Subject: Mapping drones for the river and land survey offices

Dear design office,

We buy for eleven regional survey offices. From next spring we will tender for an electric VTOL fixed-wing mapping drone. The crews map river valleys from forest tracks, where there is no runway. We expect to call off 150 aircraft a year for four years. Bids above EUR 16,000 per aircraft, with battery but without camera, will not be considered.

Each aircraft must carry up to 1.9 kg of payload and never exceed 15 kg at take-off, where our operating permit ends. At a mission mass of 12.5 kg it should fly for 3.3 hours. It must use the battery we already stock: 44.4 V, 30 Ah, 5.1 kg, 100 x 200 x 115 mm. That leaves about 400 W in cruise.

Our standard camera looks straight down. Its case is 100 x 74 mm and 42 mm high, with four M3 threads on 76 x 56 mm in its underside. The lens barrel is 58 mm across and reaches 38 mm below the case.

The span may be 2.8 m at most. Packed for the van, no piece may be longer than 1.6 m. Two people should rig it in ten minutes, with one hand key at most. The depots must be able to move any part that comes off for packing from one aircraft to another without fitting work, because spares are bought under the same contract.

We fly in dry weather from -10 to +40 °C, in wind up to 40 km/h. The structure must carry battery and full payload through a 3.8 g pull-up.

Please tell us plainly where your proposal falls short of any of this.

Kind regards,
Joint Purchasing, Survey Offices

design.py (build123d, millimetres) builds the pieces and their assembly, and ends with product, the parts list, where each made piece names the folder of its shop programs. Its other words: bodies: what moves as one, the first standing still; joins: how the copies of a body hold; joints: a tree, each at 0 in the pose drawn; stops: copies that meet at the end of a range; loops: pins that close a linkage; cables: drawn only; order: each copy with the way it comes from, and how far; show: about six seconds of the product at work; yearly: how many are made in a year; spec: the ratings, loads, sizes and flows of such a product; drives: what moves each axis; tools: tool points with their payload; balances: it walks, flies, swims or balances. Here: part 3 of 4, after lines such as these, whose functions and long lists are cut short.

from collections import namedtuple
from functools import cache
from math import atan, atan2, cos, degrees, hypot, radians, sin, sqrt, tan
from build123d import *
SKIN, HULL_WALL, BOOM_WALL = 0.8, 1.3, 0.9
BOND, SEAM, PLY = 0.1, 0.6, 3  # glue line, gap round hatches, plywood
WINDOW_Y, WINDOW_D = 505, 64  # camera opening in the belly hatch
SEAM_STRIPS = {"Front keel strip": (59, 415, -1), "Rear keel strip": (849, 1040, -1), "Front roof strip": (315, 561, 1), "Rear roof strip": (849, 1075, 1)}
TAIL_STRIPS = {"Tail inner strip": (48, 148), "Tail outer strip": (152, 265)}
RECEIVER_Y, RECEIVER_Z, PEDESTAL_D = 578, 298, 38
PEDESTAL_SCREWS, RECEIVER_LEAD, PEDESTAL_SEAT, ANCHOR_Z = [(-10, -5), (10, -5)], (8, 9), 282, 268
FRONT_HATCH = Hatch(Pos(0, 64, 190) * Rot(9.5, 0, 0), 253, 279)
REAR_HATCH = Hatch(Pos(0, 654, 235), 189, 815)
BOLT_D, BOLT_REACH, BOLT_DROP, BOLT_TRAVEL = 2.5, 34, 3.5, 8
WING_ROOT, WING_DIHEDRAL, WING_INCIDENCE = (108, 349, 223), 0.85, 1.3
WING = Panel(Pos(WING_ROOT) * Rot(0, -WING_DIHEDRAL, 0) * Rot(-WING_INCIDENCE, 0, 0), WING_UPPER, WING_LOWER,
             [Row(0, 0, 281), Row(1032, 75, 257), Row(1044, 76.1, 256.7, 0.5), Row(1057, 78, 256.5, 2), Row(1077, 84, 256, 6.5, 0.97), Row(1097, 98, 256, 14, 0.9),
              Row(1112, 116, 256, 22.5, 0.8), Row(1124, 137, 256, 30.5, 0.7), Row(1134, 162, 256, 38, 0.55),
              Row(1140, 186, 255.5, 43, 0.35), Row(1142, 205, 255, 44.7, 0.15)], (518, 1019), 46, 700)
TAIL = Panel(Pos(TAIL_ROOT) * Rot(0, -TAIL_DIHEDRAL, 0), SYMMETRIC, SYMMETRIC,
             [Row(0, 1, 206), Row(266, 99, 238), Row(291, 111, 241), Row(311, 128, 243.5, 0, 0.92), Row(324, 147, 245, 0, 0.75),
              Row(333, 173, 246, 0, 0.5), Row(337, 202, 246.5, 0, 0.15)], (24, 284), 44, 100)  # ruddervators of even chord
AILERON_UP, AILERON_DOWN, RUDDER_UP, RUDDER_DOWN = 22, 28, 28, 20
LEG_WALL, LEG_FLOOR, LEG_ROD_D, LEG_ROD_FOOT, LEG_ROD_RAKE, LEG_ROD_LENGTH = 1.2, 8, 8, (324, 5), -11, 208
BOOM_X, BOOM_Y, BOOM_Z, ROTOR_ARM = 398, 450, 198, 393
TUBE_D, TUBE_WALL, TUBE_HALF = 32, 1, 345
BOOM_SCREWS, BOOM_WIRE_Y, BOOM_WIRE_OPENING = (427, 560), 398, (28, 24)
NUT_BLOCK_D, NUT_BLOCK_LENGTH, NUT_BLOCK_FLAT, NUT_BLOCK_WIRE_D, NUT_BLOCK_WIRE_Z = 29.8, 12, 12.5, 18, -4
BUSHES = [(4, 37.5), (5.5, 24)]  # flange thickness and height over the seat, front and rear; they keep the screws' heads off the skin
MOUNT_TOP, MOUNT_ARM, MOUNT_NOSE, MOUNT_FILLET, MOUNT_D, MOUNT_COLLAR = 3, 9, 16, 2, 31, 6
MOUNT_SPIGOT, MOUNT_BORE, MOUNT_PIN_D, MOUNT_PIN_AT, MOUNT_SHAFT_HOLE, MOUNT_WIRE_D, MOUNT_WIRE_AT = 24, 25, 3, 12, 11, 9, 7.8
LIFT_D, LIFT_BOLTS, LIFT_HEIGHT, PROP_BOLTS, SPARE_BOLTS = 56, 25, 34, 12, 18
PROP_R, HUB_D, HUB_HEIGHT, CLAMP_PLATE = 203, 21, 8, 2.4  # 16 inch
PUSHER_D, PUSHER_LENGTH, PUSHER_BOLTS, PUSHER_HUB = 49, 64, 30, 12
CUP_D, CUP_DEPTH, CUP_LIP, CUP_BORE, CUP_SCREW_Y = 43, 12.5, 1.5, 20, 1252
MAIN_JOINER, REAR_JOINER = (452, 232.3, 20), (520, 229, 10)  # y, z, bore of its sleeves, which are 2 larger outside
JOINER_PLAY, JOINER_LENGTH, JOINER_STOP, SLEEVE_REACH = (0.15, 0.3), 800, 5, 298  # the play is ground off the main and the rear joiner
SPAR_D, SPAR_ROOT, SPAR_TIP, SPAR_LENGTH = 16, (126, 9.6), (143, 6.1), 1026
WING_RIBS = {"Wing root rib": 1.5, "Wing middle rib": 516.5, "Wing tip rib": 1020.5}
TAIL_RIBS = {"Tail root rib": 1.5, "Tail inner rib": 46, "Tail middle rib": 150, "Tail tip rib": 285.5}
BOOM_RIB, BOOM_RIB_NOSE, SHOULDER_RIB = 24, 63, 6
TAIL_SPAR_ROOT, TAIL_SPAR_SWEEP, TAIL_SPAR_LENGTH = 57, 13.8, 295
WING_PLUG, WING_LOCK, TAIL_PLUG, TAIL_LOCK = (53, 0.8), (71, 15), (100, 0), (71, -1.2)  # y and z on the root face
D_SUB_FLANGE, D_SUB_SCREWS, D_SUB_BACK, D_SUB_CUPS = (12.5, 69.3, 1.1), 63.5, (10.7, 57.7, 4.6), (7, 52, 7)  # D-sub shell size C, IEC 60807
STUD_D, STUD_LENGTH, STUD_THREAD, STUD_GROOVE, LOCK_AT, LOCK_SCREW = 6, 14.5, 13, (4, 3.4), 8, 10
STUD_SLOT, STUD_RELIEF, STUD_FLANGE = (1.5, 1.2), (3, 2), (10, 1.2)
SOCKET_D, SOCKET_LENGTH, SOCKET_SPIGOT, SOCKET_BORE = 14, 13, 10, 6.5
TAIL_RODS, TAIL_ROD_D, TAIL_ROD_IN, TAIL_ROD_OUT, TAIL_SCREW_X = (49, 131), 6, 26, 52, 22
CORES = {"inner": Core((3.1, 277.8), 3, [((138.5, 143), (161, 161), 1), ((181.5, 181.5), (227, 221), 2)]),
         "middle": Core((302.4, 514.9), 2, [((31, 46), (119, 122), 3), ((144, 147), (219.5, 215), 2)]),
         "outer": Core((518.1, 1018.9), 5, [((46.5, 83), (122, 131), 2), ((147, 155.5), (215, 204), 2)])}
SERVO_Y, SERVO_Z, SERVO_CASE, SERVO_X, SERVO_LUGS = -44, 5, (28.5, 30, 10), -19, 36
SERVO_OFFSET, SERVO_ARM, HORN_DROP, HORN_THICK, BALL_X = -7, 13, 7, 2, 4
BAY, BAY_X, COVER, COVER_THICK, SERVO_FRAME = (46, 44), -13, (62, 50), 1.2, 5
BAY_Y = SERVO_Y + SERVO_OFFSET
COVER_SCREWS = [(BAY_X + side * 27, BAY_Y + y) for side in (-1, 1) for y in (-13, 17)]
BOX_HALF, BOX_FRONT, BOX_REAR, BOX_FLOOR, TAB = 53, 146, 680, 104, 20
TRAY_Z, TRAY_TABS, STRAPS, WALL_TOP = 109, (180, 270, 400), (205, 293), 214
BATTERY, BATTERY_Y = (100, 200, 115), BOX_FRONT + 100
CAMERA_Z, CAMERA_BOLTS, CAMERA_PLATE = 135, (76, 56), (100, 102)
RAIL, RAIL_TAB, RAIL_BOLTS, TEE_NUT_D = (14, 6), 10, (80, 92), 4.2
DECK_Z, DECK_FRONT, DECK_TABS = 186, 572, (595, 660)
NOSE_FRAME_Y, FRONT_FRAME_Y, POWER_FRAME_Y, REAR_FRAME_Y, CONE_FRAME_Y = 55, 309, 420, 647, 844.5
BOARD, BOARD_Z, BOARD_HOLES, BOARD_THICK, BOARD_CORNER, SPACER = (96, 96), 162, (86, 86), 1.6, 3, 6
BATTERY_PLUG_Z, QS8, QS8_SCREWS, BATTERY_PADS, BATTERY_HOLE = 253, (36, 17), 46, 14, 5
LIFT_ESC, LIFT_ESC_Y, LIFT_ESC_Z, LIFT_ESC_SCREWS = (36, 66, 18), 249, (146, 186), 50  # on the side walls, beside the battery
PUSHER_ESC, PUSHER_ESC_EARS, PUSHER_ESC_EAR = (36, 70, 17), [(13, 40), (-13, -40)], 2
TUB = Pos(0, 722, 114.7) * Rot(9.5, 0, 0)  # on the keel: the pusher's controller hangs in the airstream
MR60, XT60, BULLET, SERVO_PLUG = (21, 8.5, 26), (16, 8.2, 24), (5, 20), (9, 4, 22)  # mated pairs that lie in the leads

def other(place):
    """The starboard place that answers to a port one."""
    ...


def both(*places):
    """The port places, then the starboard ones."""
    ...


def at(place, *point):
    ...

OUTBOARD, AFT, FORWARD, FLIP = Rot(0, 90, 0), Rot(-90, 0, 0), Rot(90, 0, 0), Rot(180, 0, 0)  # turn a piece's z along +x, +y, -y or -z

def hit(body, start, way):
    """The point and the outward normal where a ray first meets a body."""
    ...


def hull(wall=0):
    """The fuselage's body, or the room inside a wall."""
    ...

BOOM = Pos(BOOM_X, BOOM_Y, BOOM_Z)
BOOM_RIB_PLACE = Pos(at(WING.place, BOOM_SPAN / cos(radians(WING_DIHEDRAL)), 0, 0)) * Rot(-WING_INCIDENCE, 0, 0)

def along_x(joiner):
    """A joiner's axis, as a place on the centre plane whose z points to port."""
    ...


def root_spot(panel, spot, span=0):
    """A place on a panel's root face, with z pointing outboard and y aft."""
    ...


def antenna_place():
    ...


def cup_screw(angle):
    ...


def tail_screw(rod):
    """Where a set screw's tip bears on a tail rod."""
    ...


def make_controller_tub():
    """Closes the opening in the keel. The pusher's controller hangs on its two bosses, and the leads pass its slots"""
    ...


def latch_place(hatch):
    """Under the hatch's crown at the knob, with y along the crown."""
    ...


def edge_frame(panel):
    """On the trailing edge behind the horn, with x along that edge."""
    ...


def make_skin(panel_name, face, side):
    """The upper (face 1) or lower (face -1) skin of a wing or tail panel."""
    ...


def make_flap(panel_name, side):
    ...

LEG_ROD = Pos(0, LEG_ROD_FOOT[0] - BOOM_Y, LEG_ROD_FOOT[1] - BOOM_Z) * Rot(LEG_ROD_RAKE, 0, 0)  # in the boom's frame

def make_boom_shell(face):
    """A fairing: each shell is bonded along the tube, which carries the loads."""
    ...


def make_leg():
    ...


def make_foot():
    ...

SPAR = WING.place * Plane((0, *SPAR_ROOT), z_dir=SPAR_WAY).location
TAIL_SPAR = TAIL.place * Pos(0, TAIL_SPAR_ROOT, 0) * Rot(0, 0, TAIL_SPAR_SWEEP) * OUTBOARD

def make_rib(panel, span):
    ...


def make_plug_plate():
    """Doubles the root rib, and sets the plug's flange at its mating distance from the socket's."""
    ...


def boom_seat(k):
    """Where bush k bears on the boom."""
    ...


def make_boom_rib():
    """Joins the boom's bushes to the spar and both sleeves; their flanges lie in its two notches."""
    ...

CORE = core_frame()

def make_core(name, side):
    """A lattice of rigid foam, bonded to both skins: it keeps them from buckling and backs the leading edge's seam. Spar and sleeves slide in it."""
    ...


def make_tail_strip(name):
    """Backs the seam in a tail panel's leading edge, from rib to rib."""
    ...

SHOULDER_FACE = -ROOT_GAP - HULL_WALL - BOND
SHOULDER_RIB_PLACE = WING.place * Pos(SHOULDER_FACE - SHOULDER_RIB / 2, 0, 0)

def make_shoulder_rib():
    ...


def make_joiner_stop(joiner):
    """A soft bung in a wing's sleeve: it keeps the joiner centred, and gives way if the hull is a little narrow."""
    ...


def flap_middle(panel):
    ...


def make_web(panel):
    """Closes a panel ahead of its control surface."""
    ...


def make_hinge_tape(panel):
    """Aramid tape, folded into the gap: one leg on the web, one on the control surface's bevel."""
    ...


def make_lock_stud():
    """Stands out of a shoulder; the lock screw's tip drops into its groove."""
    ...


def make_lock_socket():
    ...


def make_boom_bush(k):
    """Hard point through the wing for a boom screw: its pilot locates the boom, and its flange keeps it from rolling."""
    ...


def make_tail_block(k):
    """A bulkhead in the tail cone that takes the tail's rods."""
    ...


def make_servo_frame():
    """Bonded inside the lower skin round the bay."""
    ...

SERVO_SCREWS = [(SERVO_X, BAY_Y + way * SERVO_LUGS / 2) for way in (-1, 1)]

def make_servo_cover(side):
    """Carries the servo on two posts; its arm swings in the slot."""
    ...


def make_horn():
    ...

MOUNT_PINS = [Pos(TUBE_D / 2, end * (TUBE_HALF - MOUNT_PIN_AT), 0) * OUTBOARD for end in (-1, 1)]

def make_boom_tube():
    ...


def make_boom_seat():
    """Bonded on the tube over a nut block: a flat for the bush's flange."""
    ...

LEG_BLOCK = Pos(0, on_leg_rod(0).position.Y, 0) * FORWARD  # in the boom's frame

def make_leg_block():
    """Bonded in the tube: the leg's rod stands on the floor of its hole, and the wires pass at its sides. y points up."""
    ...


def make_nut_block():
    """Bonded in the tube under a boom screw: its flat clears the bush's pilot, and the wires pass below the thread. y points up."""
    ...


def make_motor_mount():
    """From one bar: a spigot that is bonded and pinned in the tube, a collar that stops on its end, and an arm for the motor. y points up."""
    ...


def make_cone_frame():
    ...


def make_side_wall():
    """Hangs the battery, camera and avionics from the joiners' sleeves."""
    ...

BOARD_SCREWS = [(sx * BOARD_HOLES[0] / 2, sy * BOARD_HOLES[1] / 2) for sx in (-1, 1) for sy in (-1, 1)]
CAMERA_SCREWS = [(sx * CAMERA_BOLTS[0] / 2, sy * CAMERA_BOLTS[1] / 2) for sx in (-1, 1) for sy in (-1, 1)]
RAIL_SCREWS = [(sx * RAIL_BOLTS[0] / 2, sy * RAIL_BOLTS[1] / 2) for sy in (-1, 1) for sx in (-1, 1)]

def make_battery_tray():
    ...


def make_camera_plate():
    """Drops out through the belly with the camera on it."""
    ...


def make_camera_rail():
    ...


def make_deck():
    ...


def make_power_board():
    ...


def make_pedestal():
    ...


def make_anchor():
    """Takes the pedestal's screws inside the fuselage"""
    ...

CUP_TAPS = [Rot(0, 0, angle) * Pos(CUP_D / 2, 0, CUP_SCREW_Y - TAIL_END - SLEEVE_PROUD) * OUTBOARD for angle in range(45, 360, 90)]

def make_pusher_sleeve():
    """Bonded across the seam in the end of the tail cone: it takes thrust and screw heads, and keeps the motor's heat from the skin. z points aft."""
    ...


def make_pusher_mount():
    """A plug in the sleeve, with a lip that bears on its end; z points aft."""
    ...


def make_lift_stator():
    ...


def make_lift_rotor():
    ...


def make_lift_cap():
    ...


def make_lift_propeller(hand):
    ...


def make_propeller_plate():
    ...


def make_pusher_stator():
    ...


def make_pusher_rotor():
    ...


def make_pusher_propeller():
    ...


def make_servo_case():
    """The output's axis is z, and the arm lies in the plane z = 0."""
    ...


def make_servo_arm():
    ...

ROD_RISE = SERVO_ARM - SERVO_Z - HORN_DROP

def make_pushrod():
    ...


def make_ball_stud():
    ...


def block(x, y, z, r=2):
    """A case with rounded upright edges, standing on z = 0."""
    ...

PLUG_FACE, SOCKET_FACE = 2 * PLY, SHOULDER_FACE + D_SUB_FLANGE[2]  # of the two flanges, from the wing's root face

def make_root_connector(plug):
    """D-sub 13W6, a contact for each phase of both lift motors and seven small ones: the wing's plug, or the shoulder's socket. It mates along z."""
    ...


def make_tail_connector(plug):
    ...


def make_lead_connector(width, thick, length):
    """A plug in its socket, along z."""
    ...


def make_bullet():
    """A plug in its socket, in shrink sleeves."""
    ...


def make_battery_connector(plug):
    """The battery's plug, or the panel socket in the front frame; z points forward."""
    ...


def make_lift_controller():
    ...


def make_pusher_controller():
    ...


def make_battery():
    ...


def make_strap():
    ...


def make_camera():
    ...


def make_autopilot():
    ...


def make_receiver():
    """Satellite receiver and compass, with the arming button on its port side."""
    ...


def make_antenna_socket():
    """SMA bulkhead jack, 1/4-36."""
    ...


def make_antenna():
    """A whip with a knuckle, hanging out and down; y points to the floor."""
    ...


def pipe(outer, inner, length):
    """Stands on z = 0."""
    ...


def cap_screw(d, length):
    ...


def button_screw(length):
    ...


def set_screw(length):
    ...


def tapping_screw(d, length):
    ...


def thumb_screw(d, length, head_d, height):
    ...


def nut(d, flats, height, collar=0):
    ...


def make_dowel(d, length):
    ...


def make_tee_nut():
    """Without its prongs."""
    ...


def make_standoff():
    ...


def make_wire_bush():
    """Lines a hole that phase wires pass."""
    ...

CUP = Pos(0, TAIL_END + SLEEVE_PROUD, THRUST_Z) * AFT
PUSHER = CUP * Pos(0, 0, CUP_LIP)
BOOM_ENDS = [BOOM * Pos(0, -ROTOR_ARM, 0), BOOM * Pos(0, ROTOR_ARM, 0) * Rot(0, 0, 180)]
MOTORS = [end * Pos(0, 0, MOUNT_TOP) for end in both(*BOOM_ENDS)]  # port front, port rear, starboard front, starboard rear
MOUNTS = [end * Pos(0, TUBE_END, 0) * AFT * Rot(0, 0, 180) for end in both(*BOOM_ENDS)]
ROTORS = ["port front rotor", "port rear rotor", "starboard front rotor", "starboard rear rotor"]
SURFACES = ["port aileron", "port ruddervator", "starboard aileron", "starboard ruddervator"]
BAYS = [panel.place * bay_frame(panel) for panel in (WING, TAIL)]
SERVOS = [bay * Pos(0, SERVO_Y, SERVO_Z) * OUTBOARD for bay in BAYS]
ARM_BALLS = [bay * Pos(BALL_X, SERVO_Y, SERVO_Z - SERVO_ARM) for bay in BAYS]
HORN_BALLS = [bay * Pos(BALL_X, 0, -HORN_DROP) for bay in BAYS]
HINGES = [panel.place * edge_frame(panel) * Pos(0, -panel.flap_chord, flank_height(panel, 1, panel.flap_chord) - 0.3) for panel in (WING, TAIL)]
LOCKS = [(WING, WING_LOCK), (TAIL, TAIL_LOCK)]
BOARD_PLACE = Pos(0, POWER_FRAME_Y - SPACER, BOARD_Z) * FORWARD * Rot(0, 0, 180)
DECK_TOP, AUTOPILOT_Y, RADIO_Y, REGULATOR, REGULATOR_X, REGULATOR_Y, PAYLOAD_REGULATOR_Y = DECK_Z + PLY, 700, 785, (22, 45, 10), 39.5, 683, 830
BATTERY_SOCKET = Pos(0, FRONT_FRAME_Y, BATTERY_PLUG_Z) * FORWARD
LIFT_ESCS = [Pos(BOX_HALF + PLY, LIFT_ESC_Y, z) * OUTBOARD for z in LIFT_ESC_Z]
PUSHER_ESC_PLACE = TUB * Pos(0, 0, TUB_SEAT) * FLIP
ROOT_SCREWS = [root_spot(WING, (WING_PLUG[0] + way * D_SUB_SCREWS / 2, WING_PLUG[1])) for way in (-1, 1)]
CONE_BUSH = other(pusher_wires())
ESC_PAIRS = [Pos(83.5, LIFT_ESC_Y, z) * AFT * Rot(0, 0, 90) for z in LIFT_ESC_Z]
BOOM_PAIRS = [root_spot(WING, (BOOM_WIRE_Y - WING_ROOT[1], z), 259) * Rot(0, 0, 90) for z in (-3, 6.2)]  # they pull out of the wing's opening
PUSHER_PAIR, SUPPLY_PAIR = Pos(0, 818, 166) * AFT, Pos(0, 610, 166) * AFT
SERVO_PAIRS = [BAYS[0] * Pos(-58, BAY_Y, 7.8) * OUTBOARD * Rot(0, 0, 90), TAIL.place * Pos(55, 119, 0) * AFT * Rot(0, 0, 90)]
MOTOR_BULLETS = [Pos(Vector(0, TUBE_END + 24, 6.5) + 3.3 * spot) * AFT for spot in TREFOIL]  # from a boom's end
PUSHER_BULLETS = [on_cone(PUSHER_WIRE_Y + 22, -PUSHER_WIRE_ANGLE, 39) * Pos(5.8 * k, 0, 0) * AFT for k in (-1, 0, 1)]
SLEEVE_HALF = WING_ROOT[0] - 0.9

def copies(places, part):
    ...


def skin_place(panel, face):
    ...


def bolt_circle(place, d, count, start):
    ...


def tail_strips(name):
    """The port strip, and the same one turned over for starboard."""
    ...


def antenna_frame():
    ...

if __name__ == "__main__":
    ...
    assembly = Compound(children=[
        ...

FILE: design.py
        Pos(0, CONE_FRAME_Y, 0) * make_cone_frame(),  # Cone frame-1
        *copies(both(Pos(BOX_HALF + PLY / 2, 0, 0)), make_side_wall()),  # Side wall
        Pos(0, 0, TRAY_Z) * make_battery_tray(),  # Battery tray-1
        Pos(0, WINDOW_Y, CAMERA_Z) * make_camera_plate(),  # Camera plate-1
        *copies([Pos(0, WINDOW_Y + way * RAIL_BOLTS[1] / 2, CAMERA_Z + PLY) for way in (-1, 1)], make_camera_rail()),  # Camera rail
        *copies([Pos(x, WINDOW_Y + y, CAMERA_Z + PLY + RAIL[1]) for x, y in RAIL_SCREWS], make_tee_nut()),  # Tee nut
        *copies([Pos(x, WINDOW_Y + y, CAMERA_Z) * FLIP for x, y in RAIL_SCREWS], button_screw(10)),  # Rail screw
        Pos(0, 0, DECK_Z) * make_deck(),  # Avionics deck-1
        *copies(both(SHOULDER_RIB_PLACE), make_shoulder_rib()),  # Shoulder rib
        along_x(MAIN_JOINER) * Pos(0, 0, -SLEEVE_HALF) * pipe(MAIN_JOINER[2] + 2, MAIN_JOINER[2], 2 * SLEEVE_HALF),  # Main centre sleeve-1
        along_x(REAR_JOINER) * Pos(0, 0, -SLEEVE_HALF) * pipe(REAR_JOINER[2] + 2, REAR_JOINER[2], 2 * SLEEVE_HALF),  # Rear centre sleeve-1
        along_x(MAIN_JOINER) * Pos(0, 0, -JOINER_LENGTH / 2) * pipe(MAIN_JOINER[2] - JOINER_PLAY[0], MAIN_JOINER[2] - 4, JOINER_LENGTH),  # Main joiner-1
        along_x(REAR_JOINER) * Pos(0, 0, -JOINER_LENGTH / 2) * pipe(REAR_JOINER[2] - JOINER_PLAY[1], REAR_JOINER[2] - 3, JOINER_LENGTH),  # Rear joiner-1
        *copies(both(*[root_spot(panel, spot, SHOULDER_FACE) for panel, spot in LOCKS]), make_lock_stud()),  # Lock stud
        *copies(both(root_spot(WING, WING_LOCK, SHOULDER_FACE - SHOULDER_RIB) * FLIP), pipe(9, 4.3, 0.8)),  # Stud washer
        *copies(both(root_spot(WING, WING_LOCK, SHOULDER_FACE - SHOULDER_RIB - 0.8) * FLIP), nut(4, 7, 3.2, 5)),  # Stud nut
        *copies(both(root_spot(TAIL, TAIL_LOCK, SHOULDER_FACE)), pipe(5, 4, -6)),  # Stud insert
        *copies(both(root_spot(WING, WING_PLUG, SOCKET_FACE)), make_root_connector(False)),  # Wing socket
        *copies(both(*[spot * Pos(0, 0, SOCKET_FACE) for spot in ROOT_SCREWS]), button_screw(12)),  # Wing socket screw
        *copies(both(*[spot * Pos(0, 0, SHOULDER_FACE - SHOULDER_RIB) * FLIP for spot in ROOT_SCREWS]), nut(3, 5.5, 2.4, 4)),  # Wing socket nut
        *copies(both(root_spot(TAIL, TAIL_PLUG)), make_tail_connector(False)),  # Tail socket
        Pos() * make_tail_block(0),  # Front tail block-1
        Pos() * make_tail_block(1),  # Rear tail block-1
        *copies(both(*[tail_screw(rod) * Pos(0, 0, 5.5) for rod in TAIL_RODS]), pipe(4, 3, -4)),  # Tail insert
        *copies(both(*[tail_screw(rod) * Pos(0, 0, 8) for rod in TAIL_RODS]), set_screw(8)),  # Tail set screw
        Pos(0, RECEIVER_Y, 0) * make_anchor(),  # Pedestal anchor-1
        Pos(0, RECEIVER_Y, 0) * make_pedestal(),  # Pedestal-1
        *copies([Pos(x, RECEIVER_Y + y, PEDESTAL_SEAT) for x, y in PEDESTAL_SCREWS], tapping_screw(2.9, 13)),  # Pedestal screw
        Pos(0, RECEIVER_Y, RECEIVER_Z) * make_receiver(),  # Satellite receiver-1
        antenna_frame() * make_antenna_socket(),  # Antenna socket-1
        antenna_frame() * Pos(0, 0, BOND) * nut(6.35, 8, 1.6),  # Antenna nut-1
        antenna_frame() * Pos(0, 0, 1.6 + BOND) * make_antenna(),  # Antenna-1

        Pos(0, BATTERY_Y, TRAY_Z + PLY) * make_battery(),  # Battery-1
        *copies([Pos(0, y, TRAY_Z) for y in STRAPS], make_strap()),  # Battery strap
        BATTERY_SOCKET * make_battery_connector(False),  # Battery socket-1
        *copies([BATTERY_SOCKET * Pos(way * QS8_SCREWS / 2, 0, 0) for way in (-1, 1)], button_screw(8)),  # Socket screw
        BATTERY_SOCKET * make_battery_connector(True),  # Battery plug-1
        BOARD_PLACE * make_power_board(),  # Power board-1
        *copies([BOARD_PLACE * Pos(x, y, -SPACER) for x, y in BOARD_SCREWS], make_standoff()),  # Board standoff
        *copies([BOARD_PLACE * Pos(x, y, BOARD_THICK) for x, y in BOARD_SCREWS], button_screw(6)),  # Board screw
        *copies([BOARD_PLACE * Pos(x, y, -SPACER - PLY) * FLIP for x, y in BOARD_SCREWS], nut(3, 5.5, 2.4, 4)),  # Board nut
        Pos(0, WINDOW_Y, CAMERA_Z + PLY) * make_camera(),  # Camera-1
        *copies([Pos(x, WINDOW_Y + y, CAMERA_Z) * FLIP for x, y in CAMERA_SCREWS], button_screw(8)),  # Camera screw
        Pos(0, AUTOPILOT_Y, DECK_TOP) * make_autopilot(),  # Autopilot-1
        Pos(0, RADIO_Y, DECK_TOP) * block(44, 60, 15, 3),  # Radio-1
        Pos(REGULATOR_X, REGULATOR_Y, DECK_TOP) * block(*REGULATOR),  # Servo regulator-1
        Pos(-REGULATOR_X, REGULATOR_Y, DECK_TOP) * block(*REGULATOR),  # Autopilot regulator-1
        Pos(0, PAYLOAD_REGULATOR_Y, DECK_TOP) * Rot(0, 0, 90) * block(*REGULATOR),  # Payload regulator-1
        Pos(0, NOSE_FRAME_Y + PLY, 128) * AFT * block(30, 18, 10),  # Airspeed sensor-1
        *copies(both(*LIFT_ESCS), make_lift_controller()),  # Lift controller
        *copies(both(*[place * Pos(0, way * LIFT_ESC_SCREWS / 2, -PLY) * FLIP for place in LIFT_ESCS for way in (-1, 1)]), button_screw(8)),  # Controller screw
        *copies([*both(*ESC_PAIRS), PUSHER_PAIR], make_lead_connector(*MR60)),  # Controller connector
        SUPPLY_PAIR * make_lead_connector(*XT60),  # Supply connector-1
        TUB * make_controller_tub(),  # Controller tub-1
        PUSHER_ESC_PLACE * make_pusher_controller(),  # Pusher controller-1
        *copies([PUSHER_ESC_PLACE * Pos(x, y, 0) for x, y in PUSHER_ESC_EARS], pipe(4, 3, -4)),  # Tub insert
        *copies([PUSHER_ESC_PLACE * Pos(x, y, PUSHER_ESC_EAR) for x, y in PUSHER_ESC_EARS], button_screw(6)),  # Tub screw

        CUP * make_pusher_sleeve(),  # Pusher sleeve-1
        CUP * make_pusher_mount(),  # Pusher mount-1
        *copies([*both(Pos(BOOM_X, BOOM_WIRE_Y, BOOM_Z + TUBE_D / 2)), CONE_BUSH], make_wire_bush()),  # Wire bush
        *copies(PUSHER_BULLETS, make_bullet()),  # Pusher bullet
        *copies(both(cup_screw(45), cup_screw(135)), button_screw(8)),  # Mount screw
        *copies(bolt_circle(CUP * Pos(0, 0, -CUP_DEPTH) * FLIP, PUSHER_BOLTS, 4, 0), cap_screw(4, 20)),  # Pusher screw
        PUSHER * make_pusher_stator(),  # Pusher stator-1
        PUSHER * make_pusher_rotor(),  # Pusher rotor-1
        PUSHER * Pos(0, 0, PUSHER_LENGTH) * make_pusher_propeller(),  # Pusher propeller-1
        PUSHER * Pos(0, 0, PUSHER_LENGTH + PUSHER_HUB) * pipe(16, 8.4, 1.6),  # Pusher washer-1
        PUSHER * Pos(0, 0, PUSHER_LENGTH + PUSHER_HUB + 1.6) * nut(8, 13, 6.8, 9.2),  # Pusher nut-1

        skin_place(WING, 1) * make_skin("wing", 1, 1),  # Wing upper skin port-1
        skin_place(WING, -1) * make_skin("wing", -1, 1),  # Wing lower skin port-1
        other(skin_place(WING, 1)) * make_skin("wing", 1, -1),  # Wing upper skin starboard-1
        other(skin_place(WING, -1)) * make_skin("wing", -1, -1),  # Wing lower skin starboard-1
        *copies(both(WING.place * Pos(WING_RIBS["Wing root rib"], 0, 0)), make_rib(WING, WING_RIBS["Wing root rib"])),  # Wing root rib
        *copies(both(WING.place * Pos(WING_RIBS["Wing middle rib"], 0, 0)), make_rib(WING, WING_RIBS["Wing middle rib"])),  # Wing middle rib
        *copies(both(WING.place * Pos(WING_RIBS["Wing tip rib"], 0, 0)), make_rib(WING, WING_RIBS["Wing tip rib"])),  # Wing tip rib
        *copies(both(BOOM_RIB_PLACE), make_boom_rib()),  # Boom rib
        WING.place * CORE * make_core("inner", 1),  # Wing inner core port-1
        WING.place * CORE * make_core("middle", 1),  # Wing middle core port-1
        WING.place * CORE * make_core("outer", 1),  # Wing outer core port-1
        other(WING.place * CORE) * make_core("inner", -1),  # Wing inner core starboard-1
        other(WING.place * CORE) * make_core("middle", -1),  # Wing middle core starboard-1
        other(WING.place * CORE) * make_core("outer", -1),  # Wing outer core starboard-1
        *copies(both(SPAR * Pos(0, 0, 0.2)), pipe(SPAR_D, SPAR_D - 2, SPAR_LENGTH)),  # Wing spar
        *copies(both(along_x(MAIN_JOINER) * Pos(0, 0, WING_ROOT[0] + 0.1)), pipe(MAIN_JOINER[2] + 2, MAIN_JOINER[2], SLEEVE_REACH)),  # Main wing sleeve
        *copies(both(along_x(REAR_JOINER) * Pos(0, 0, WING_ROOT[0] + 0.1)), pipe(REAR_JOINER[2] + 2, REAR_JOINER[2], SLEEVE_REACH)),  # Rear wing sleeve
        *copies(both(along_x(MAIN_JOINER) * Pos(0, 0, JOINER_LENGTH / 2)), make_joiner_stop(MAIN_JOINER)),  # Main joiner stop
        *copies(both(along_x(REAR_JOINER) * Pos(0, 0, JOINER_LENGTH / 2)), make_joiner_stop(REAR_JOINER)),  # Rear joiner stop
        *copies(both(flap_middle(WING)), make_web(WING)),  # Wing web
        *copies(both(flap_middle(WING)), make_hinge_tape(WING)),  # Aileron hinge
        WING.place * edge_frame(WING) * make_flap("wing", 1),  # Aileron port-1
        other(WING.place * edge_frame(WING)) * make_flap("wing", -1),  # Aileron starboard-1
        *copies(both(WING.place * Pos(1.5 * PLY, 0, 0)), make_plug_plate()),  # Plug plate
        *copies(both(root_spot(WING, WING_PLUG, PLUG_FACE) * FLIP), make_root_connector(True)),  # Wing plug
        *copies(both(*[spot * Pos(0, 0, PLY) * FLIP for spot in ROOT_SCREWS]), button_screw(8)),  # Wing plug screw
        *copies(both(*BOOM_PAIRS), make_lead_connector(*MR60)),  # Boom connector
        *copies(both(boom_seat(0)), make_boom_bush(0)),  # Front boom bush
        *copies(both(boom_seat(1)), make_boom_bush(1)),  # Rear boom bush
        *copies(both(boom_seat(0) * Pos(0, 0, BUSHES[0][1])), thumb_screw(5, 50, 11, 10)),  # Front boom screw
        *copies(both(boom_seat(1) * Pos(0, 0, BUSHES[1][1])), thumb_screw(5, 35, 11, 10)),  # Rear boom screw
        *copies(both(*[root_spot(panel, spot) * Rot(0, 0, 90) for panel, spot in LOCKS]), make_lock_socket()),  # Lock socket
        *copies(both(*[panel.place * Pos(LOCK_AT, y, z + STUD_GROOVE[0] / 2 + LOCK_SCREW) for panel, (y, z) in LOCKS]), thumb_screw(3, LOCK_SCREW, 11, 7)),  # Lock screw

        skin_place(TAIL, 1) * make_skin("tail", 1, 1),  # Tail upper skin port-1
        skin_place(TAIL, -1) * make_skin("tail", -1, 1),  # Tail lower skin port-1
        other(skin_place(TAIL, 1)) * make_skin("tail", 1, -1),  # Tail upper skin starboard-1
        other(skin_place(TAIL, -1)) * make_skin("tail", -1, -1),  # Tail lower skin starboard-1
        *copies(both(TAIL.place * Pos(TAIL_RIBS["Tail root rib"], 0, 0)), make_rib(TAIL, TAIL_RIBS["Tail root rib"])),  # Tail root rib
        *copies(both(TAIL.place * Pos(TAIL_RIBS["Tail inner rib"], 0, 0)), make_rib(TAIL, TAIL_RIBS["Tail inner rib"])),  # Tail inner rib
        *copies(both(TAIL.place * Pos(TAIL_RIBS["Tail middle rib"], 0, 0)), make_rib(TAIL, TAIL_RIBS["Tail middle rib"])),  # Tail middle rib
        *copies(both(TAIL.place * Pos(TAIL_RIBS["Tail tip rib"], 0, 0)), make_rib(TAIL, TAIL_RIBS["Tail tip rib"])),  # Tail tip rib
        *copies(tail_strips("Tail inner strip"), make_tail_strip("Tail inner strip")),  # Tail inner strip
        *copies(tail_strips("Tail outer strip"), make_tail_strip("Tail outer strip")),  # Tail outer strip
        *copies(both(TAIL_SPAR * Pos(0, 0, 0.8)), pipe(TAIL_ROD_D, 2, TAIL_SPAR_LENGTH)),  # Tail spar
        *copies(both(*[root_spot(TAIL, (rod, 0), -TAIL_ROD_IN) for rod in TAIL_RODS]), pipe(TAIL_ROD_D, 2, TAIL_ROD_IN + TAIL_ROD_OUT)),  # Tail rod
        *copies(both(flap_middle(TAIL)), make_web(TAIL)),  # Tail web
        *copies(both(flap_middle(TAIL)), make_hinge_tape(TAIL)),  # Ruddervator hinge
        TAIL.place * edge_frame(TAIL) * make_flap("tail", 1),  # Ruddervator port-1
        other(TAIL.place * edge_frame(TAIL)) * make_flap("tail", -1),  # Ruddervator starboard-1
        *copies(both(root_spot(TAIL, TAIL_PLUG)), make_tail_connector(True)),  # Tail plug

        *copies(both(*[bay * Pos(BAY_X, BAY_Y, SKIN + BOND / 2) for bay in BAYS]), make_servo_frame()),  # Servo frame
        *copies(BAYS, make_servo_cover(1)),  # Servo cover port
        *copies(map(other, BAYS), make_servo_cover(-1)),  # Servo cover starboard
        *copies(both(*[bay * Pos(x, y, -BOND - COVER_THICK) * FLIP for bay in BAYS for x, y in COVER_SCREWS]), tapping_screw(2.2, 6.5)),  # Cover screw
        *copies(both(*[bay * Pos(x, y, SERVO_Z + 0.6) for bay in BAYS for x, y in SERVO_SCREWS]), tapping_screw(2.2, 6.5)),  # Servo screw
        *copies(both(*SERVOS), make_servo_case()),  # Servo case
        *copies(both(*[servo * Rot(0, 0, -90) for servo in SERVOS]), make_servo_arm()),  # Servo arm
        *copies(both(*SERVO_PAIRS), make_lead_connector(*SERVO_PLUG)),  # Servo connector
        *copies(both(*BAYS), make_horn()),  # Horn
        *copies(both(*[ball * Rot(degrees(atan2(ROD_RISE, -SERVO_Y)), 0, 0) for ball in ARM_BALLS]), make_pushrod()),  # Pushrod
        *copies(both(*[ball * Pos(HORN_THICK / 2 - BALL_X, 0, 0) * OUTBOARD for ball in ARM_BALLS]), make_ball_stud()),  # Arm ball
        *copies(both(*[ball * Pos(HORN_THICK / 2 - BALL_X, 0, 0) * OUTBOARD for ball in HORN_BALLS]), make_ball_stud()),  # Horn ball

        *copies(both(BOOM), make_boom_shell(1)),  # Boom upper shell
        *copies(both(BOOM), make_boom_shell(-1)),  # Boom lower shell
        *copies(both(BOOM), make_boom_tube()),  # Boom tube
        *copies(both(*[Pos(BOOM_X, y, BOOM_Z) * Rot(90, 0, 0) for y in BOOM_SCREWS]), make_nut_block()),  # Nut block
        *copies(both(boom_seat(0), boom_seat(1)), make_boom_seat()),  # Boom seat
        *copies(MOUNTS, make_motor_mount()),  # Motor mount
        *copies(both(*[BOOM * pin * FLIP for pin in MOUNT_PINS]), make_dowel(MOUNT_PIN_D, TUBE_D)),  # Mount pin
        *copies([end * bullet for end in both(*BOOM_ENDS) for bullet in MOTOR_BULLETS], make_bullet()),  # Motor bullet
        *copies(both(BOOM * LEG_BLOCK), make_leg_block()),  # Leg block
        *copies(both(Pos(BOOM_X, 0, 0)), make_leg()),  # Leg
        *copies(both(Pos(BOOM_X, 0, 0)), make_foot()),  # Foot
        *copies(both(BOOM * LEG_ROD), pipe(LEG_ROD_D, 4, LEG_ROD_LENGTH)),  # Leg rod
        *copies(MOTORS, make_lift_stator()),  # Lift stator
        *copies(MOTORS, make_lift_rotor()),  # Lift rotor
        *copies(MOTORS, make_lift_cap()),  # Lift rotor cap
        *copies([spot for motor in MOTORS for spot in bolt_circle(motor * Pos(0, 0, -MOUNT_ARM) * FLIP, LIFT_BOLTS, 4, 45)], cap_screw(3, 14)),  # Motor screw
        *copies([MOTORS[k] * Pos(0, 0, LIFT_HEIGHT) for k in (0, 3)], make_lift_propeller(-1)),  # Propeller CW
        *copies([MOTORS[k] * Pos(0, 0, LIFT_HEIGHT) for k in (1, 2)], make_lift_propeller(1)),  # Propeller CCW
        *copies([motor * Pos(0, 0, LIFT_HEIGHT + HUB_HEIGHT) for motor in MOTORS], make_propeller_plate()),  # Propeller plate
        *copies([spot for motor in MOTORS for spot in bolt_circle(motor * Pos(0, 0, LIFT_HEIGHT + HUB_HEIGHT + CLAMP_PLATE), PROP_BOLTS, 2, 90)], button_screw(16)),  # Propeller screw
    ])


# ---------------------------------------------------------------- the product

SIDES = [(1, "port", 1), (2, "starboard", -1)]
PAINT, WOOD = "#dcdee3 paint", "plywood"


def made(material, finish, *names, **more):
    return {name: {"folder": name.lower().replace(" ", "_"), "material": material, "finish": finish, **more} for name in names}


def unit(name, finish, material, grams, **more):
    return {"bought": name, "finish": finish, "material": material, "grams": grams, **more}


def carbon(name, grams):
    return unit("carbon fibre tube " + name, "black plastic", "carbon fibre", grams)


def thread(male, d, pitch, start, end):
    return {"male": male, "d": d, "pitch": pitch, "from": list(start), "to": list(end)}


def tapped_circle(d, pitch, circle, start, top, bottom):
    return [thread(False, d, pitch, (p.position.X, p.position.Y, top), (p.position.X, p.position.Y, bottom)) for p in bolt_circle(Pos(), circle, 4, start)]


LIFT_MOTOR = "brushless outrunner motor 5015, 260 rpm/V, 12S, 60 A peak"
PUSHER_MOTOR = "brushless outrunner motor 4130, 230 rpm/V, 12S, 1.8 kW"
SERVO = "digital wing servo 10 mm, steel gears 300:1, 8.4 V, 0.74 N m, 0.09 s for 60 deg"
LINKAGE = "pushrod M2 with two ball links"
LATCH = "spring hatch latch, 2.5 mm bolt"

PIECES = {
    **made("ASA", PAINT, "Fuselage port", "Fuselage starboard", "Front hatch", "Rear hatch", "Belly hatch", "Boom upper shell", "Boom lower shell",
           *[f"{panel} {face} skin {side}" for panel in ("Wing", "Tail") for face in ("upper", "lower") for _, side, _ in SIDES],
           "Nose cap", "Leg", "Servo cover port", "Servo cover starboard", "Shoulder fence"),
    **made("ASA", "#d3d1ca plastic", "Pedestal", "Pedestal anchor", "Front tail block", "Rear tail block", "Servo frame", "Belly lug",
           *SEAM_STRIPS, "Fin strip", *TAIL_STRIPS, "Controller tub", "Boom seat", "Leg block"),
    **made("PETG", "#b9bcc2 plastic", "Foot", "Fin shoe"),
    **made("cedar", PAINT, "Aileron port", "Aileron starboard", "Ruddervator port", "Ruddervator starboard"),
    **made("plywood", WOOD, "Nose frame", "Battery stop", "Front frame", "Power frame", "Rear frame", "Cone frame", "Side wall", "Battery tray", "Camera plate", "Camera rail",
           "Avionics deck", "Shoulder rib", "Front sill", "Rear sill", "Front hatch frame", "Rear hatch frame",
           *WING_RIBS, "Boom rib", "Plug plate", "Wing web", *TAIL_RIBS, "Tail web"),
    **made("foam", "black foam", "Front gasket", "Rear gasket", "Main joiner stop", "Rear joiner stop"),

    **made("foam", "#e8dfb8 foam", *[f"Wing {core} core {side}" for core in CORES for _, side, _ in SIDES]),  # rigid polyurethane, 150 kg/m3
    **made("phenolic laminate", "#7a4a28 plastic", "Pusher sleeve"),
    **made("aluminium 6061-T6", "aluminium", "Boom tube", "Front boom bush", "Rear boom bush", "Motor mount"),
    **made("aluminium 6061-T6", "aluminium", "Lock socket", threads=[thread(False, 3, 0.5, (0, SOCKET_D / 2, LOCK_AT), (0, SOCKET_BORE / 2, LOCK_AT))]),
    **made("aluminium 6061-T6", "aluminium", "Pusher mount", threads=[thread(False, 3, 0.5, tap.position, at(tap, 0, 0, (CUP_BORE - CUP_D) / 2)) for tap in CUP_TAPS]),
    **made("aluminium 6061-T6", "aluminium", "Nut block", threads=[thread(False, 5, 0.8, (0, NUT_BLOCK_FLAT, 0), (0, NUT_BLOCK_WIRE_Z + NUT_BLOCK_WIRE_D / 2, 0))]),
    **made("aluminium 7075-T6", "aluminium", "Horn", threads=[thread(False, 2, 0.4, (HORN_THICK / 2, 0, -HORN_DROP), (-HORN_THICK / 2, 0, -HORN_DROP))]),
    **made("stainless steel 303", "stainless steel", "Lock stud", threads=[thread(True, 4, 0.7, (0, 0, -STUD_THREAD), (0, 0, -STUD_RELIEF[1]))]),
    **made("FR4", "green", "Power board"),

    "Lift stator": unit(LIFT_MOTOR, "#2a2a2c paint", "aluminium", 135, threads=tapped_circle(3, 0.5, LIFT_BOLTS, 45, 0, 6)),
    "Lift rotor": unit(LIFT_MOTOR, "black paint", "steel", 80),
    "Lift rotor cap": unit(LIFT_MOTOR, "aluminium", "aluminium", 25, threads=tapped_circle(3, 0.5, PROP_BOLTS, 0, LIFT_HEIGHT, LIFT_HEIGHT - 7)),
    "Propeller CW": unit("carbon propeller 16 x 5.8, clockwise", "black plastic", "carbon fibre", 27),
    "Propeller CCW": unit("carbon propeller 16 x 5.8, anticlockwise", "black plastic", "carbon fibre", 27),
    "Propeller plate": unit("propeller cover plate, two holes 12 apart", "aluminium", "aluminium", 1.5),
    "Lift controller": unit("brushless motor controller 12S 60 A with heat sink", "black paint", "aluminium", 73,
                            threads=[thread(False, 3, 0.5, (0, y, 0), (0, y, 6)) for y in (-LIFT_ESC_SCREWS / 2, LIFT_ESC_SCREWS / 2)]),
    "Pusher stator": unit(PUSHER_MOTOR, "black paint", "aluminium", 230, threads=tapped_circle(4, 0.7, PUSHER_BOLTS, 0, 0, 7)),
    "Pusher rotor": unit(PUSHER_MOTOR, "black paint", "steel", 165, threads=[thread(True, 8, 1.25, (0, 0, PUSHER_LENGTH + PUSHER_HUB + 13), (0, 0, PUSHER_LENGTH + 8))]),
    "Pusher propeller": unit("carbon pusher propeller 16 x 10", "black plastic", "carbon fibre", 42),
    "Pusher controller": unit("brushless motor controller 12S 80 A with heat sink and two ears, potted", "black paint", "aluminium", 85),
    "Servo case": unit(SERVO, "aluminium", "aluminium", 21),
    "Servo arm": unit(SERVO, "red paint", "aluminium", 2, threads=[thread(False, 2, 0.4, (0, SERVO_ARM, 1), (0, SERVO_ARM, -1))]),
    "Pushrod": unit(LINKAGE, "blackened steel", "steel", 2),
    **{name: unit(LINKAGE, "brass", "brass", 0.4, threads=[thread(True, 2, 0.4, (0, 0, 0), (0, 0, -HORN_THICK))]) for name in ("Arm ball", "Horn ball")},
    "Aileron hinge": unit("aramid hinge tape 12 mm", "#d8c37a fabric", "fabric", 1.5, flexible=True),
    "Ruddervator hinge": unit("aramid hinge tape 12 mm, short", "#d8c37a fabric", "fabric", 0.8, flexible=True),
    "Latch body": unit(LATCH, "black plastic", "PA6", 3),
    "Latch bolt": unit(LATCH, "blackened steel", "steel", 2),

    "Battery": unit("solid-state lithium battery 12S 44.4 V 30 Ah with protection and thermistor", "#2b3f66 plastic", "lithium polymer", 5100),
    "Battery strap": unit("hook-and-loop strap 20 x 500", "black fabric", "fabric", 9),
    "Battery socket": unit("QS8 panel socket, 110 A, 300 A peak", "black plastic", "PA6", 24,
                           threads=[thread(False, 3, 0.5, (x, 0, -PLY), (x, 0, -PLY - 6)) for x in (-QS8_SCREWS / 2, QS8_SCREWS / 2)]),
    "Battery plug": unit("QS8-S anti-spark plug, 110 A, 300 A peak", "black plastic", "PA6", 20),
    "Autopilot": unit("flight controller on its carrier board, 5 V 3 W, with damping pad", "#e07020 plastic", "ABS", 110),
    "Radio": unit("control and video radio 12 V 6 W", "black paint", "aluminium", 70),
    "Servo regulator": unit("step-down regulator 80 V to 8.4 V 10 A", "blue paint", "aluminium", 24),
    "Autopilot regulator": unit("step-down regulator 80 V to 5.3 V 5 A", "blue paint", "aluminium", 22),
    "Payload regulator": unit("step-down regulator 80 V to 12 V 5 A", "blue paint", "aluminium", 22),
    "Airspeed sensor": unit("differential pressure sensor 5 V, I2C", "black plastic", "ABS", 8),
    "Satellite receiver": unit("GNSS receiver 5 V with compass and arming button", "#d3d1ca plastic", "ABS", 55),
    "Camera": unit("full-frame mapping camera 12 V 5 W with 35 mm lens", "black paint", "aluminium", 420,
                   threads=[thread(False, 3, 0.5, (x, y, 0), (x, y, 7)) for x, y in CAMERA_SCREWS]),
    "Pitot tube": unit("pitot-static tube 6 x 100", "stainless steel", "aluminium", 7),
    "Antenna socket": unit("SMA bulkhead jack", "stainless steel", "brass", 4, threads=[thread(True, 6.35, 0.706, (0, 0, 8), (0, 0, 0))]),
    "Antenna nut": unit("SMA panel nut 1/4-36", "stainless steel", "brass", 0.3, threads=[thread(False, 6.35, 0.706, (0, 0, 0), (0, 0, 1.6))]),
    "Antenna": unit("900 MHz whip antenna with knuckle and SMA plug", "black plastic", "ABS", 18, threads=[thread(False, 6.35, 0.706, (0, 0, 0.1), (0, 0, 8.5))]),
    "Wing socket": unit("D-sub 13W6 socket, 6 x 70 A and 7 signals", "stainless steel", "PBT-GF30", 24),
    "Wing plug": unit("D-sub 13W6 plug with clinch nuts, 6 x 70 A and 7 signals", "stainless steel", "PBT-GF30", 22,
                      threads=[thread(False, 3, 0.5, (0, y, 0), (0, y, -D_SUB_FLANGE[2] - 3)) for y in (-D_SUB_SCREWS / 2, D_SUB_SCREWS / 2)]),
    **{name: unit("MR60 keyed plug and socket, 3 x 60 A", "yellow plastic", "PA6", 9) for name in ("Controller connector", "Boom connector")},
    "Supply connector": unit("XT60 keyed plug and socket, 2 x 60 A", "yellow plastic", "PA6", 7),
    **{name: unit("bullet plug and socket 4 mm, 70 A, in shrink sleeves", "black plastic", "brass", 2) for name in ("Motor bullet", "Pusher bullet")},
    "Servo connector": unit("servo plug and socket, 3 poles", "black plastic", "PA6", 1),
    "Tail socket": unit("keyed round socket 8 mm, 3 poles", "black plastic", "PA6", 1.5),
    "Tail plug": unit("keyed round plug 8 mm, 3 poles", "black plastic", "PA6", 1.5),

    "Main joiner": carbon("19.85 x 16 x 800, ground", 135), "Rear joiner": carbon("9.7 x 7 x 800, ground", 44),
    "Main centre sleeve": carbon("22 x 20 x 214", 22), "Rear centre sleeve": carbon("12 x 10 x 214", 11),
    "Main wing sleeve": carbon("22 x 20 x 298", 30), "Rear wing sleeve": carbon("12 x 10 x 298", 16),
    "Wing spar": carbon("16 x 14 x 1026", 75), "Tail spar": carbon("6 x 2 x 295", 11), "Tail rod": carbon("6 x 2 x 78", 3), "Leg rod": carbon("8 x 4 x 208", 12),
    **{name: unit(f"knurled thumb screw M{d}x{length} with nylon locking patch", "stainless steel", "stainless steel", grams, threads=[thread(True, d, pitch, (0, 0, 0), (0, 0, -length))])
       for name, d, pitch, length, grams in (("Front boom screw", 5, 0.8, 50, 15), ("Rear boom screw", 5, 0.8, 35, 13), ("Lock screw", 3, 0.5, LOCK_SCREW, 5))},
    "Tee nut": unit("pronged tee nut M3", "zinc steel", "steel", 0.9, threads=[thread(False, 3, 0.5, (0, 0, -5), (0, 0, 1))]),
    "Board standoff": unit("hexagon standoff M3 x 6, male and female", "brass", "brass", 1.3,
                           threads=[thread(False, 3, 0.5, (0, 0, SPACER), (0, 0, 1)), thread(True, 3, 0.5, (0, 0, 0), (0, 0, -8))]),
    "Wire bush": unit("flanged nylon bush 14 x 16 x 4", "white plastic", "PA6", 0.3),
    **{name: {"bought": size} for name, size in (
        ("Stud nut", "ISO10511 M4"), ("Stud washer", "ISO7089 M4"), ("Stud insert", "INSERT M4x6"), ("Tail insert", "INSERT M3x4"), ("Pedestal screw", "TAPPING 2.9x13"),
        ("Belly insert", "INSERT M3x4"), ("Belly screw", "ISO7380 M3x6"), ("Rail screw", "ISO7380 M3x10"), ("Socket screw", "ISO7380 M3x8"), ("Controller screw", "ISO7380 M3x8"),
        ("Wing socket screw", "ISO7380 M3x12"), ("Wing socket nut", "ISO10511 M3"), ("Wing plug screw", "ISO7380 M3x8"), ("Tub insert", "INSERT M3x4"), ("Tub screw", "ISO7380 M3x6"),
        ("Board screw", "ISO7380 M3x6"), ("Board nut", "ISO10511 M3"), ("Camera screw", "ISO7380 M3x8"), ("Mount screw", "ISO7380 M3x8"), ("Mount pin", "ISO2338 3x32"),
        ("Pusher screw", "ISO4762 M4x20"), ("Pusher washer", "ISO7089 M8"), ("Pusher nut", "ISO7040 M8"), ("Cover screw", "TAPPING 2.2x6.5"),
        ("Servo screw", "TAPPING 2.2x6.5"), ("Motor screw", "ISO4762 M3x14"), ("Propeller screw", "ISO7380 M3x16"))},
    "Tail set screw": {"bought": "ISO4026 M3x8", "finish": "blackened steel"},
}


def nth(name, *numbers):
    return [f"{name}-{n}" for n in numbers]


def each(name, k, count):
    """The k-th lot (from 1) of so many copies."""
    return nth(name, *range(count * (k - 1) + 1, count * k + 1))


def glued(copy, *others):
    return [[copy, mate, "glue"] for mate in others]


def xyz(point):
    return [round(v, 4) for v in point]


def way(place, x, y, z):
    return xyz(at(place, x, y, z) - place.position)


def sided(place, side):
    return place if side > 0 else other(place)


def propeller(k):
    return {1: "Propeller CW-1", 2: "Propeller CCW-1", 3: "Propeller CCW-2", 4: "Propeller CW-2"}[k]


FLAPS = ["Aileron port-1", "Ruddervator port-1", "Aileron starboard-1", "Ruddervator starboard-1"]
TAPES = ["Aileron hinge-1", "Ruddervator hinge-1", "Aileron hinge-2", "Ruddervator hinge-2"]
COVERS = ["Servo cover port-1", "Servo cover port-2", "Servo cover starboard-1", "Servo cover starboard-2"]
HALVES, WALLS = ["Fuselage port-1", "Fuselage starboard-1"], nth("Side wall", 1, 2)
FRAMES = ["Nose frame-1", "Battery stop-1", "Front frame-1", "Rear frame-1", "Cone frame-1"]
ON_DECK = ["Autopilot-1", "Radio-1", "Servo regulator-1", "Autopilot regulator-1", "Payload regulator-1"]
STRIPS = [f"{strip}-1" for strip in (*SEAM_STRIPS, "Fin strip")]
CENTRE_SLEEVES = ["Main centre sleeve-1", "Rear centre sleeve-1"]

# Hatches, wings, booms and tail panels come off in the field, but count as part of the airframe
bodies = {"airframe": [], "pusher": ["Pusher rotor-1", "Pusher propeller-1", "Pusher washer-1", "Pusher nut-1"]}
joints = [{"name": "pusher", "type": "hinge", "on": "airframe", "moves": "pusher", "at": xyz(PUSHER.position), "axis": [0, 1, 0]}]
drives = [{"joint": "pusher", "by": ["Pusher stator-1", "Pusher rotor-1"], "rated": 1.0, "peak": 1.8, "speed": 48000}]
loops, stops = [], []
for k, (name, motor) in enumerate(zip(ROTORS, MOTORS), 1):
    bodies[name] = [f"Lift rotor-{k}", f"Lift rotor cap-{k}", propeller(k), f"Propeller plate-{k}", *each("Propeller screw", k, 2)]
    joints.append({"name": name, "type": "hinge", "on": "airframe", "moves": name, "at": xyz(motor.position), "axis": [0, 0, 1]})
    drives.append({"joint": name, "by": [f"Lift stator-{k}", f"Lift rotor-{k}"], "rated": 1.1, "peak": 2.1, "speed": 52800})
for k, (name, hinge, servo, arm_ball, horn_ball) in enumerate(zip(SURFACES, both(*HINGES), both(*SERVOS), both(*ARM_BALLS), both(*HORN_BALLS)), 1):
    aileron, axis = "aileron" in name, way(hinge, 1, 0, 0)
    bodies |= {name: [FLAPS[k - 1], f"Horn-{k}", f"Horn ball-{k}"], f"{name} arm": [f"Servo arm-{k}", f"Arm ball-{k}"], f"{name} rod": [f"Pushrod-{k}"]}
    joints += [{"name": name, "type": "hinge", "on": "airframe", "moves": name, "at": xyz(hinge.position), "axis": axis, "flexes": TAPES[k - 1],
                "range": [-AILERON_DOWN, AILERON_UP] if aileron else [-RUDDER_DOWN, RUDDER_UP]},
               {"name": f"{name} servo", "type": "hinge", "on": "airframe", "moves": f"{name} arm", "at": xyz(servo.position), "axis": axis},
               {"name": f"{name} link", "type": "hinge", "on": f"{name} arm", "moves": f"{name} rod", "at": xyz(arm_ball.position), "axis": axis}]
    loops.append({"between": [f"{name} rod", name], "at": xyz(horn_ball.position), "axis": axis})
    drives.append({"joint": name, "by": [f"Servo case-{k}", f"Servo arm-{k}"], "rated": 0.6 if aileron else 0.5, "peak": 1.0 if aileron else 0.78, "speed": 400})
for k, (name, hatch) in enumerate((("front latch", FRONT_HATCH), ("rear latch", REAR_HATCH)), 1):
    bodies[name] = [f"Latch bolt-{k}"]
    joints.append({"name": name, "type": "slide", "on": "airframe", "moves": name, "at": xyz(latch_place(hatch).position), "axis": way(latch_place(hatch), 0, -1, 0),
                   "range": [0, BOLT_TRAVEL], "holds_by": [f"Latch body-{k}", f"Latch bolt-{k}"]})
    stops += [{"joint": name, "at": end, "between": [f"Latch bolt-{k}", f"Latch body-{k}"]} for end in (0, BOLT_TRAVEL)]

joins = [*glued(*HALVES), *glued("Pitot tube-1", "Nose cap-1"), *glued("Antenna socket-1", HALVES[0]), *glued("Wire bush-3", HALVES[1]),
         *glued("Cone frame-1", "Avionics deck-1"), *glued("Battery tray-1", "Battery stop-1", "Power frame-1"),
         *glued("Avionics deck-1", *ON_DECK), *glued("Airspeed sensor-1", "Nose frame-1"),  # on foam tape, which peels off
         *glued("Satellite receiver-1", "Pedestal-1"),  # on foam tape too
         ["Battery plug-1", "Battery socket-1", "press"],  # held by its spring contacts, and pulled by hand
         *[[strap, held, "tie"] for strap in nth("Battery strap", 1, 2) for held in ("Battery-1", "Battery tray-1")]]  # closed by hook and loop
for k, end in enumerate(("Front", "Rear"), 1):
    joins += glued(f"{end} hatch-1", f"{end} hatch frame-1", f"Latch body-{k}") + glued(f"{end} gasket-1", f"{end} sill-1")
for n, side, _ in SIDES:
    wing, tail = [f"Wing upper skin {side}-1", f"Wing lower skin {side}-1"], [f"Tail upper skin {side}-1", f"Tail lower skin {side}-1"]
    wing_ribs, tail_ribs = [f"{rib}-{n}" for rib in [*WING_RIBS, "Boom rib"]], [f"{rib}-{n}" for rib in TAIL_RIBS]
    shells = [f"Boom upper shell-{n}", f"Boom lower shell-{n}"]
    joins += glued(HALVES[n - 1], *FRAMES, "Front sill-1", "Rear sill-1", "Front tail block-1", "Rear tail block-1", "Pedestal anchor-1", "Nose cap-1", "Fin shoe-1",
                   *nth("Belly lug", 1, 2), f"Shoulder rib-{n}", f"Tail socket-{n}", f"Shoulder fence-{n}", *STRIPS, "Controller tub-1", "Pusher sleeve-1")
    joins += glued(WALLS[n - 1], "Battery tray-1", *nth("Camera rail", 1, 2), "Avionics deck-1", "Front frame-1", "Power frame-1", "Rear frame-1", *CENTRE_SLEEVES)
    joins += glued(f"Shoulder rib-{n}", *CENTRE_SLEEVES)
    joins += [[f"Stud insert-{n}", "Front tail block-1", "press"], [f"Tail insert-{2 * n - 1}", "Front tail block-1", "press"],
              [f"Tail insert-{2 * n}", "Rear tail block-1", "press"], [f"Belly insert-{n}", f"Belly lug-{n}", "press"],
              [f"Tub insert-{n}", "Controller tub-1", "press"]]  # knurled, and melted in
    joins += [[tee, f"Camera rail-{n}", "press"] for tee in each("Tee nut", n, 2)]  # held by their prongs
    cores = [f"Wing {core} core {side}-1" for core in CORES]
    inside = [*wing_ribs, f"Wing web-{n}", *cores]
    joins += glued(*wing) + glued(wing[0], *inside) + glued(wing[1], *inside, f"Servo frame-{2 * n - 1}")
    # Carbon tubes are bonded at the root only and slide in the other ribs, so that the skins are free to grow with the heat
    joins += glued(wing_ribs[0], f"Wing spar-{n}", f"Main wing sleeve-{n}", f"Rear wing sleeve-{n}") + glued(f"Tail spar-{n}", *tail_ribs[:2])
    joins += glued(f"Main joiner stop-{n}", f"Main wing sleeve-{n}") + glued(f"Rear joiner stop-{n}", f"Rear wing sleeve-{n}")
    joins += glued(wing_ribs[0], f"Plug plate-{n}", f"Lock socket-{2 * n - 1}", cores[0]) + glued(wing_ribs[1], *cores[1:]) + glued(wing_ribs[2], cores[2])
    joins += glued(wing_ribs[-1], f"Front boom bush-{n}", f"Rear boom bush-{n}", *cores[:2])
    inside = [*tail_ribs, f"Tail web-{n}", *[f"{strip}-{n}" for strip in TAIL_STRIPS]]
    joins += glued(*tail) + glued(tail[0], *inside) + glued(tail[1], *inside, f"Servo frame-{2 * n}")
    joins += glued(tail_ribs[0], *each("Tail rod", n, 2), f"Tail plug-{n}", f"Lock socket-{2 * n}") + glued(tail_ribs[1], *each("Tail rod", n, 2))
    joins += glued(f"Aileron hinge-{n}", f"Wing web-{n}", f"Aileron {side}-1") + glued(f"Ruddervator hinge-{n}", f"Tail web-{n}", f"Ruddervator {side}-1")
    joins += glued(*shells) + glued(f"Boom tube-{n}", *shells, *each("Motor mount", n, 2), *each("Nut block", n, 2), *each("Boom seat", n, 2), f"Wire bush-{n}", f"Leg block-{n}")
    joins += glued(f"Leg rod-{n}", f"Leg block-{n}", f"Boom tube-{n}")
    joins += glued(f"Leg-{n}", shells[1], f"Leg rod-{n}") + glued(f"Foot-{n}", f"Leg-{n}", f"Leg rod-{n}")
for k in range(1, 5):
    joins += [[f"Mount pin-{k}", f"Motor mount-{k}", "press"]] + glued(f"Horn-{k}", FLAPS[k - 1])


def put(names, towards, travel):
    return {"put": [names] if isinstance(names, str) else list(names), "from": list(towards), "travel": travel}


def first(name):
    return {"put": [name]}


def group(name, *steps):
    return {"group": name, "steps": list(steps)}


def control_steps(k, side):
    """Hinge, control surface, servo and linkage k go onto their panel."""
    bay = sided(BAYS[(k - 1) % 2], side)
    below, above, outboard = way(bay, 0, 0, -1), way(bay, 0, 0, 1), way(bay, side, 0, 0)
    aft = way(sided((WING, TAIL)[(k - 1) % 2].place, side), 0, 1, 0)
    return [group(f"surface {k}", first(FLAPS[k - 1]), put(f"Horn-{k}", below, 20)),
            put(TAPES[k - 1], aft, 70), put(f"@surface {k}", aft, 70),
            group(f"servo {k}", first(COVERS[k - 1]), put([f"Servo case-{k}", f"Servo arm-{k}"], above, 30), put(each("Servo screw", k, 2), above, 15)),
            put(f"@servo {k}", below, 30), put(each("Cover screw", k, 4), below, 15), put([f"Pushrod-{k}", f"Arm ball-{k}", f"Horn ball-{k}"], outboard, 6)]


def wing_steps(n, name, side):
    place = sided(WING.place, side)
    above, outboard, inboard = way(place, 0, 0, 1), way(place, side, 0, 0), [-side, 0, 0]
    return group(f"{name} wing", first(f"Wing lower skin {name}-1"),
                 group(f"{name} root rib", first(f"Wing root rib-{n}"), *[put(piece, outboard, 25) for piece in (f"Lock socket-{2 * n - 1}", f"Plug plate-{n}", f"Wing plug-{n}")],
                       put(each("Wing plug screw", n, 2), way(place, -side, 0, 0), 15)),
                 put(f"@{name} root rib", above, 40), put([f"{rib}-{n}" for rib in [*list(WING_RIBS)[1:], "Boom rib"]], above, 40),
                 put(f"Wing spar-{n}", way(sided(SPAR, side), 0, 0, -1), SPAR_LENGTH + 10), put([f"Main wing sleeve-{n}", f"Rear wing sleeve-{n}"], inboard, SLEEVE_REACH + 10),
                 {"put": [f"Main joiner stop-{n}", f"Rear joiner stop-{n}"], "path": [[side * 12, 0, 0], [0, 0, 40]]},
                 put([f"Wing web-{n}", f"Servo frame-{2 * n - 1}"], above, 30), put(f"Servo connector-{2 * n - 1}", above, 30),
                 put([f"Wing {core} core {name}-1" for core in CORES], way(sided(WING.place * CORE, side), 0, 0, 1), 45), put(f"Wing upper skin {name}-1", above, 60),
                 put([f"Front boom bush-{n}", f"Rear boom bush-{n}"], [0, 0, -1], 50), *control_steps(2 * n - 1, side))


def tail_steps(n, name, side):
    place = sided(TAIL.place, side)
    above, outboard, inboard = way(place, 0, 0, 1), way(place, side, 0, 0), way(place, -side, 0, 0)
    return group(f"{name} tail", first(f"Tail lower skin {name}-1"),
                 group(f"{name} tail rib", first(f"Tail root rib-{n}"), put([f"Tail plug-{n}", f"Lock socket-{2 * n}"], outboard, 25)),
                 put(f"@{name} tail rib", above, 30), put([f"{rib}-{n}" for rib in list(TAIL_RIBS)[1:]], above, 30),
                 put(f"Tail spar-{n}", way(sided(TAIL_SPAR, side), 0, 0, -1), TAIL_SPAR_LENGTH + 10), put(each("Tail rod", n, 2), inboard, 60),
                 put(f"Tail web-{n}", above, 30), put(f"Servo frame-{2 * n}", above, 30), put([f"Servo connector-{2 * n}", *[f"{strip}-{n}" for strip in TAIL_STRIPS]], above, 30),
                 put(f"Tail upper skin {name}-1", above, 40), *control_steps(2 * n, side))


def boom_steps(n, name, side):
    up, down, along_leg = [0, 0, 1], [0, 0, -1], way(LEG_ROD, 0, 0, -1)
    steps = [first(f"Boom tube-{n}"), put(f"Nut block-{2 * n - 1}", [0, -1, 0], TUBE_HALF), put(f"Nut block-{2 * n}", [0, 1, 0], TUBE_HALF),
             put(f"Leg block-{n}", [0, -1, 0], TUBE_HALF), put([*each("Boom seat", n, 2), f"Wire bush-{n}"], up, 25)]
    for k, end in ((2 * n - 1, [0, -1, 0]), (2 * n, [0, 1, 0])):
        steps += [put(each("Motor bullet", k, 3), end, 40), put(f"Motor mount-{k}", end, 40), put(f"Mount pin-{k}", [side, 0, 0], 40)]
    steps += [put(f"Boom lower shell-{n}", down, 30), put(f"Boom upper shell-{n}", up, 40),
              put(f"Leg rod-{n}", along_leg, 45), put(f"Leg-{n}", along_leg, 200), put(f"Foot-{n}", along_leg, 20)]
    for k in (2 * n - 1, 2 * n):
        steps += [put([f"Lift stator-{k}", f"Lift rotor-{k}", f"Lift rotor cap-{k}"], up, 30), put(each("Motor screw", k, 4), down, 30)]
    return group(f"{name} boom", *steps)


def hatch_steps(k, end, hatch):
    """The hatch goes in tongue first, and swings down."""
    # The latch is bonded to the hatch on the bench, and its bolt is drawn back to shut it; here it goes in ahead of the hatch
    crown, latch = hit(hull().moved(hatch.base.inverse()), (0, 0, 200), (0, 0, -1))[0], latch_place(hatch)
    return [put(f"{end} gasket-1", way(hatch.base, 0, 0, 1), 60),
            {"put": [f"Latch body-{k}", f"Latch bolt-{k}"], "path": [way(latch, 0, -BOLT_TRAVEL, 0), way(latch, 0, 0, 30)]},
            group(f"{end.lower()} hatch", first(f"{end} hatch-1"), put(f"{end} hatch frame-1", way(hatch.base, 0, 0, -1), 15)),
            {"put": [f"@{end.lower()} hatch"], "turn": {"at": xyz(at(hatch.base, *crown)), "axis": [1, 0, 0], "angle": 4},
             "path": [way(hatch.base, 0, 8, 0.4), way(hatch.base, 0, 0, 80)]}]


def tail_socket_step(n, side):
    return {"put": [f"Tail socket-{n}"], "path": [way(sided(TAIL.place, side), -2 * side, 0, 0), [-30 * side, 0, 0]]}


PORT, STARBOARD, AHEAD, BEHIND, ABOVE, BELOW = [1, 0, 0], [-1, 0, 0], [0, -1, 0], [0, 1, 0], [0, 0, 1], [0, 0, -1]
# Every screw in a metal thread gets removable thread locker, but for the thumb screws and those with a nylon-insert nut.
# The sleeves of fuselage and wings are bonded on the two mandrels of one jig, the root connectors are tightened while mated,
# and the nut blocks are bonded with a screw in, so that they line up; here each goes in alone
# With the battery out, a key reaches the lift controllers' screws, and they lift out of the front hatch between wall and sill.
order = [
    first(HALVES[0]), tail_socket_step(1, 1), put("Antenna socket-1", way(antenna_place(), 0, 0, -1), 25),
    put(STRIPS, STARBOARD, 25), put("Pusher sleeve-1", STARBOARD, 40),
    group("tub", first("Controller tub-1"), put(nth("Tub insert", 1, 2), way(TUB, 0, 0, -1), 20)), put("@tub", [-1, 0, 0.2], 45),
    group("power frame", first("Power frame-1"), put(nth("Board standoff", 1, 2, 3, 4), AHEAD, 15), put(nth("Board nut", 1, 2, 3, 4), BEHIND, 12)),
    *[group(f"{name} wall", first(WALLS[n - 1]), put(each("Lift controller", n, 2), [side, 0, 0], 20), put(each("Controller screw", n, 4), [-side, 0, 0], 15))
      for n, name, side in SIDES],
    *[group(f"rail {n}", first(f"Camera rail-{n}"), put(each("Tee nut", n, 2), ABOVE, 10)) for n in (1, 2)],
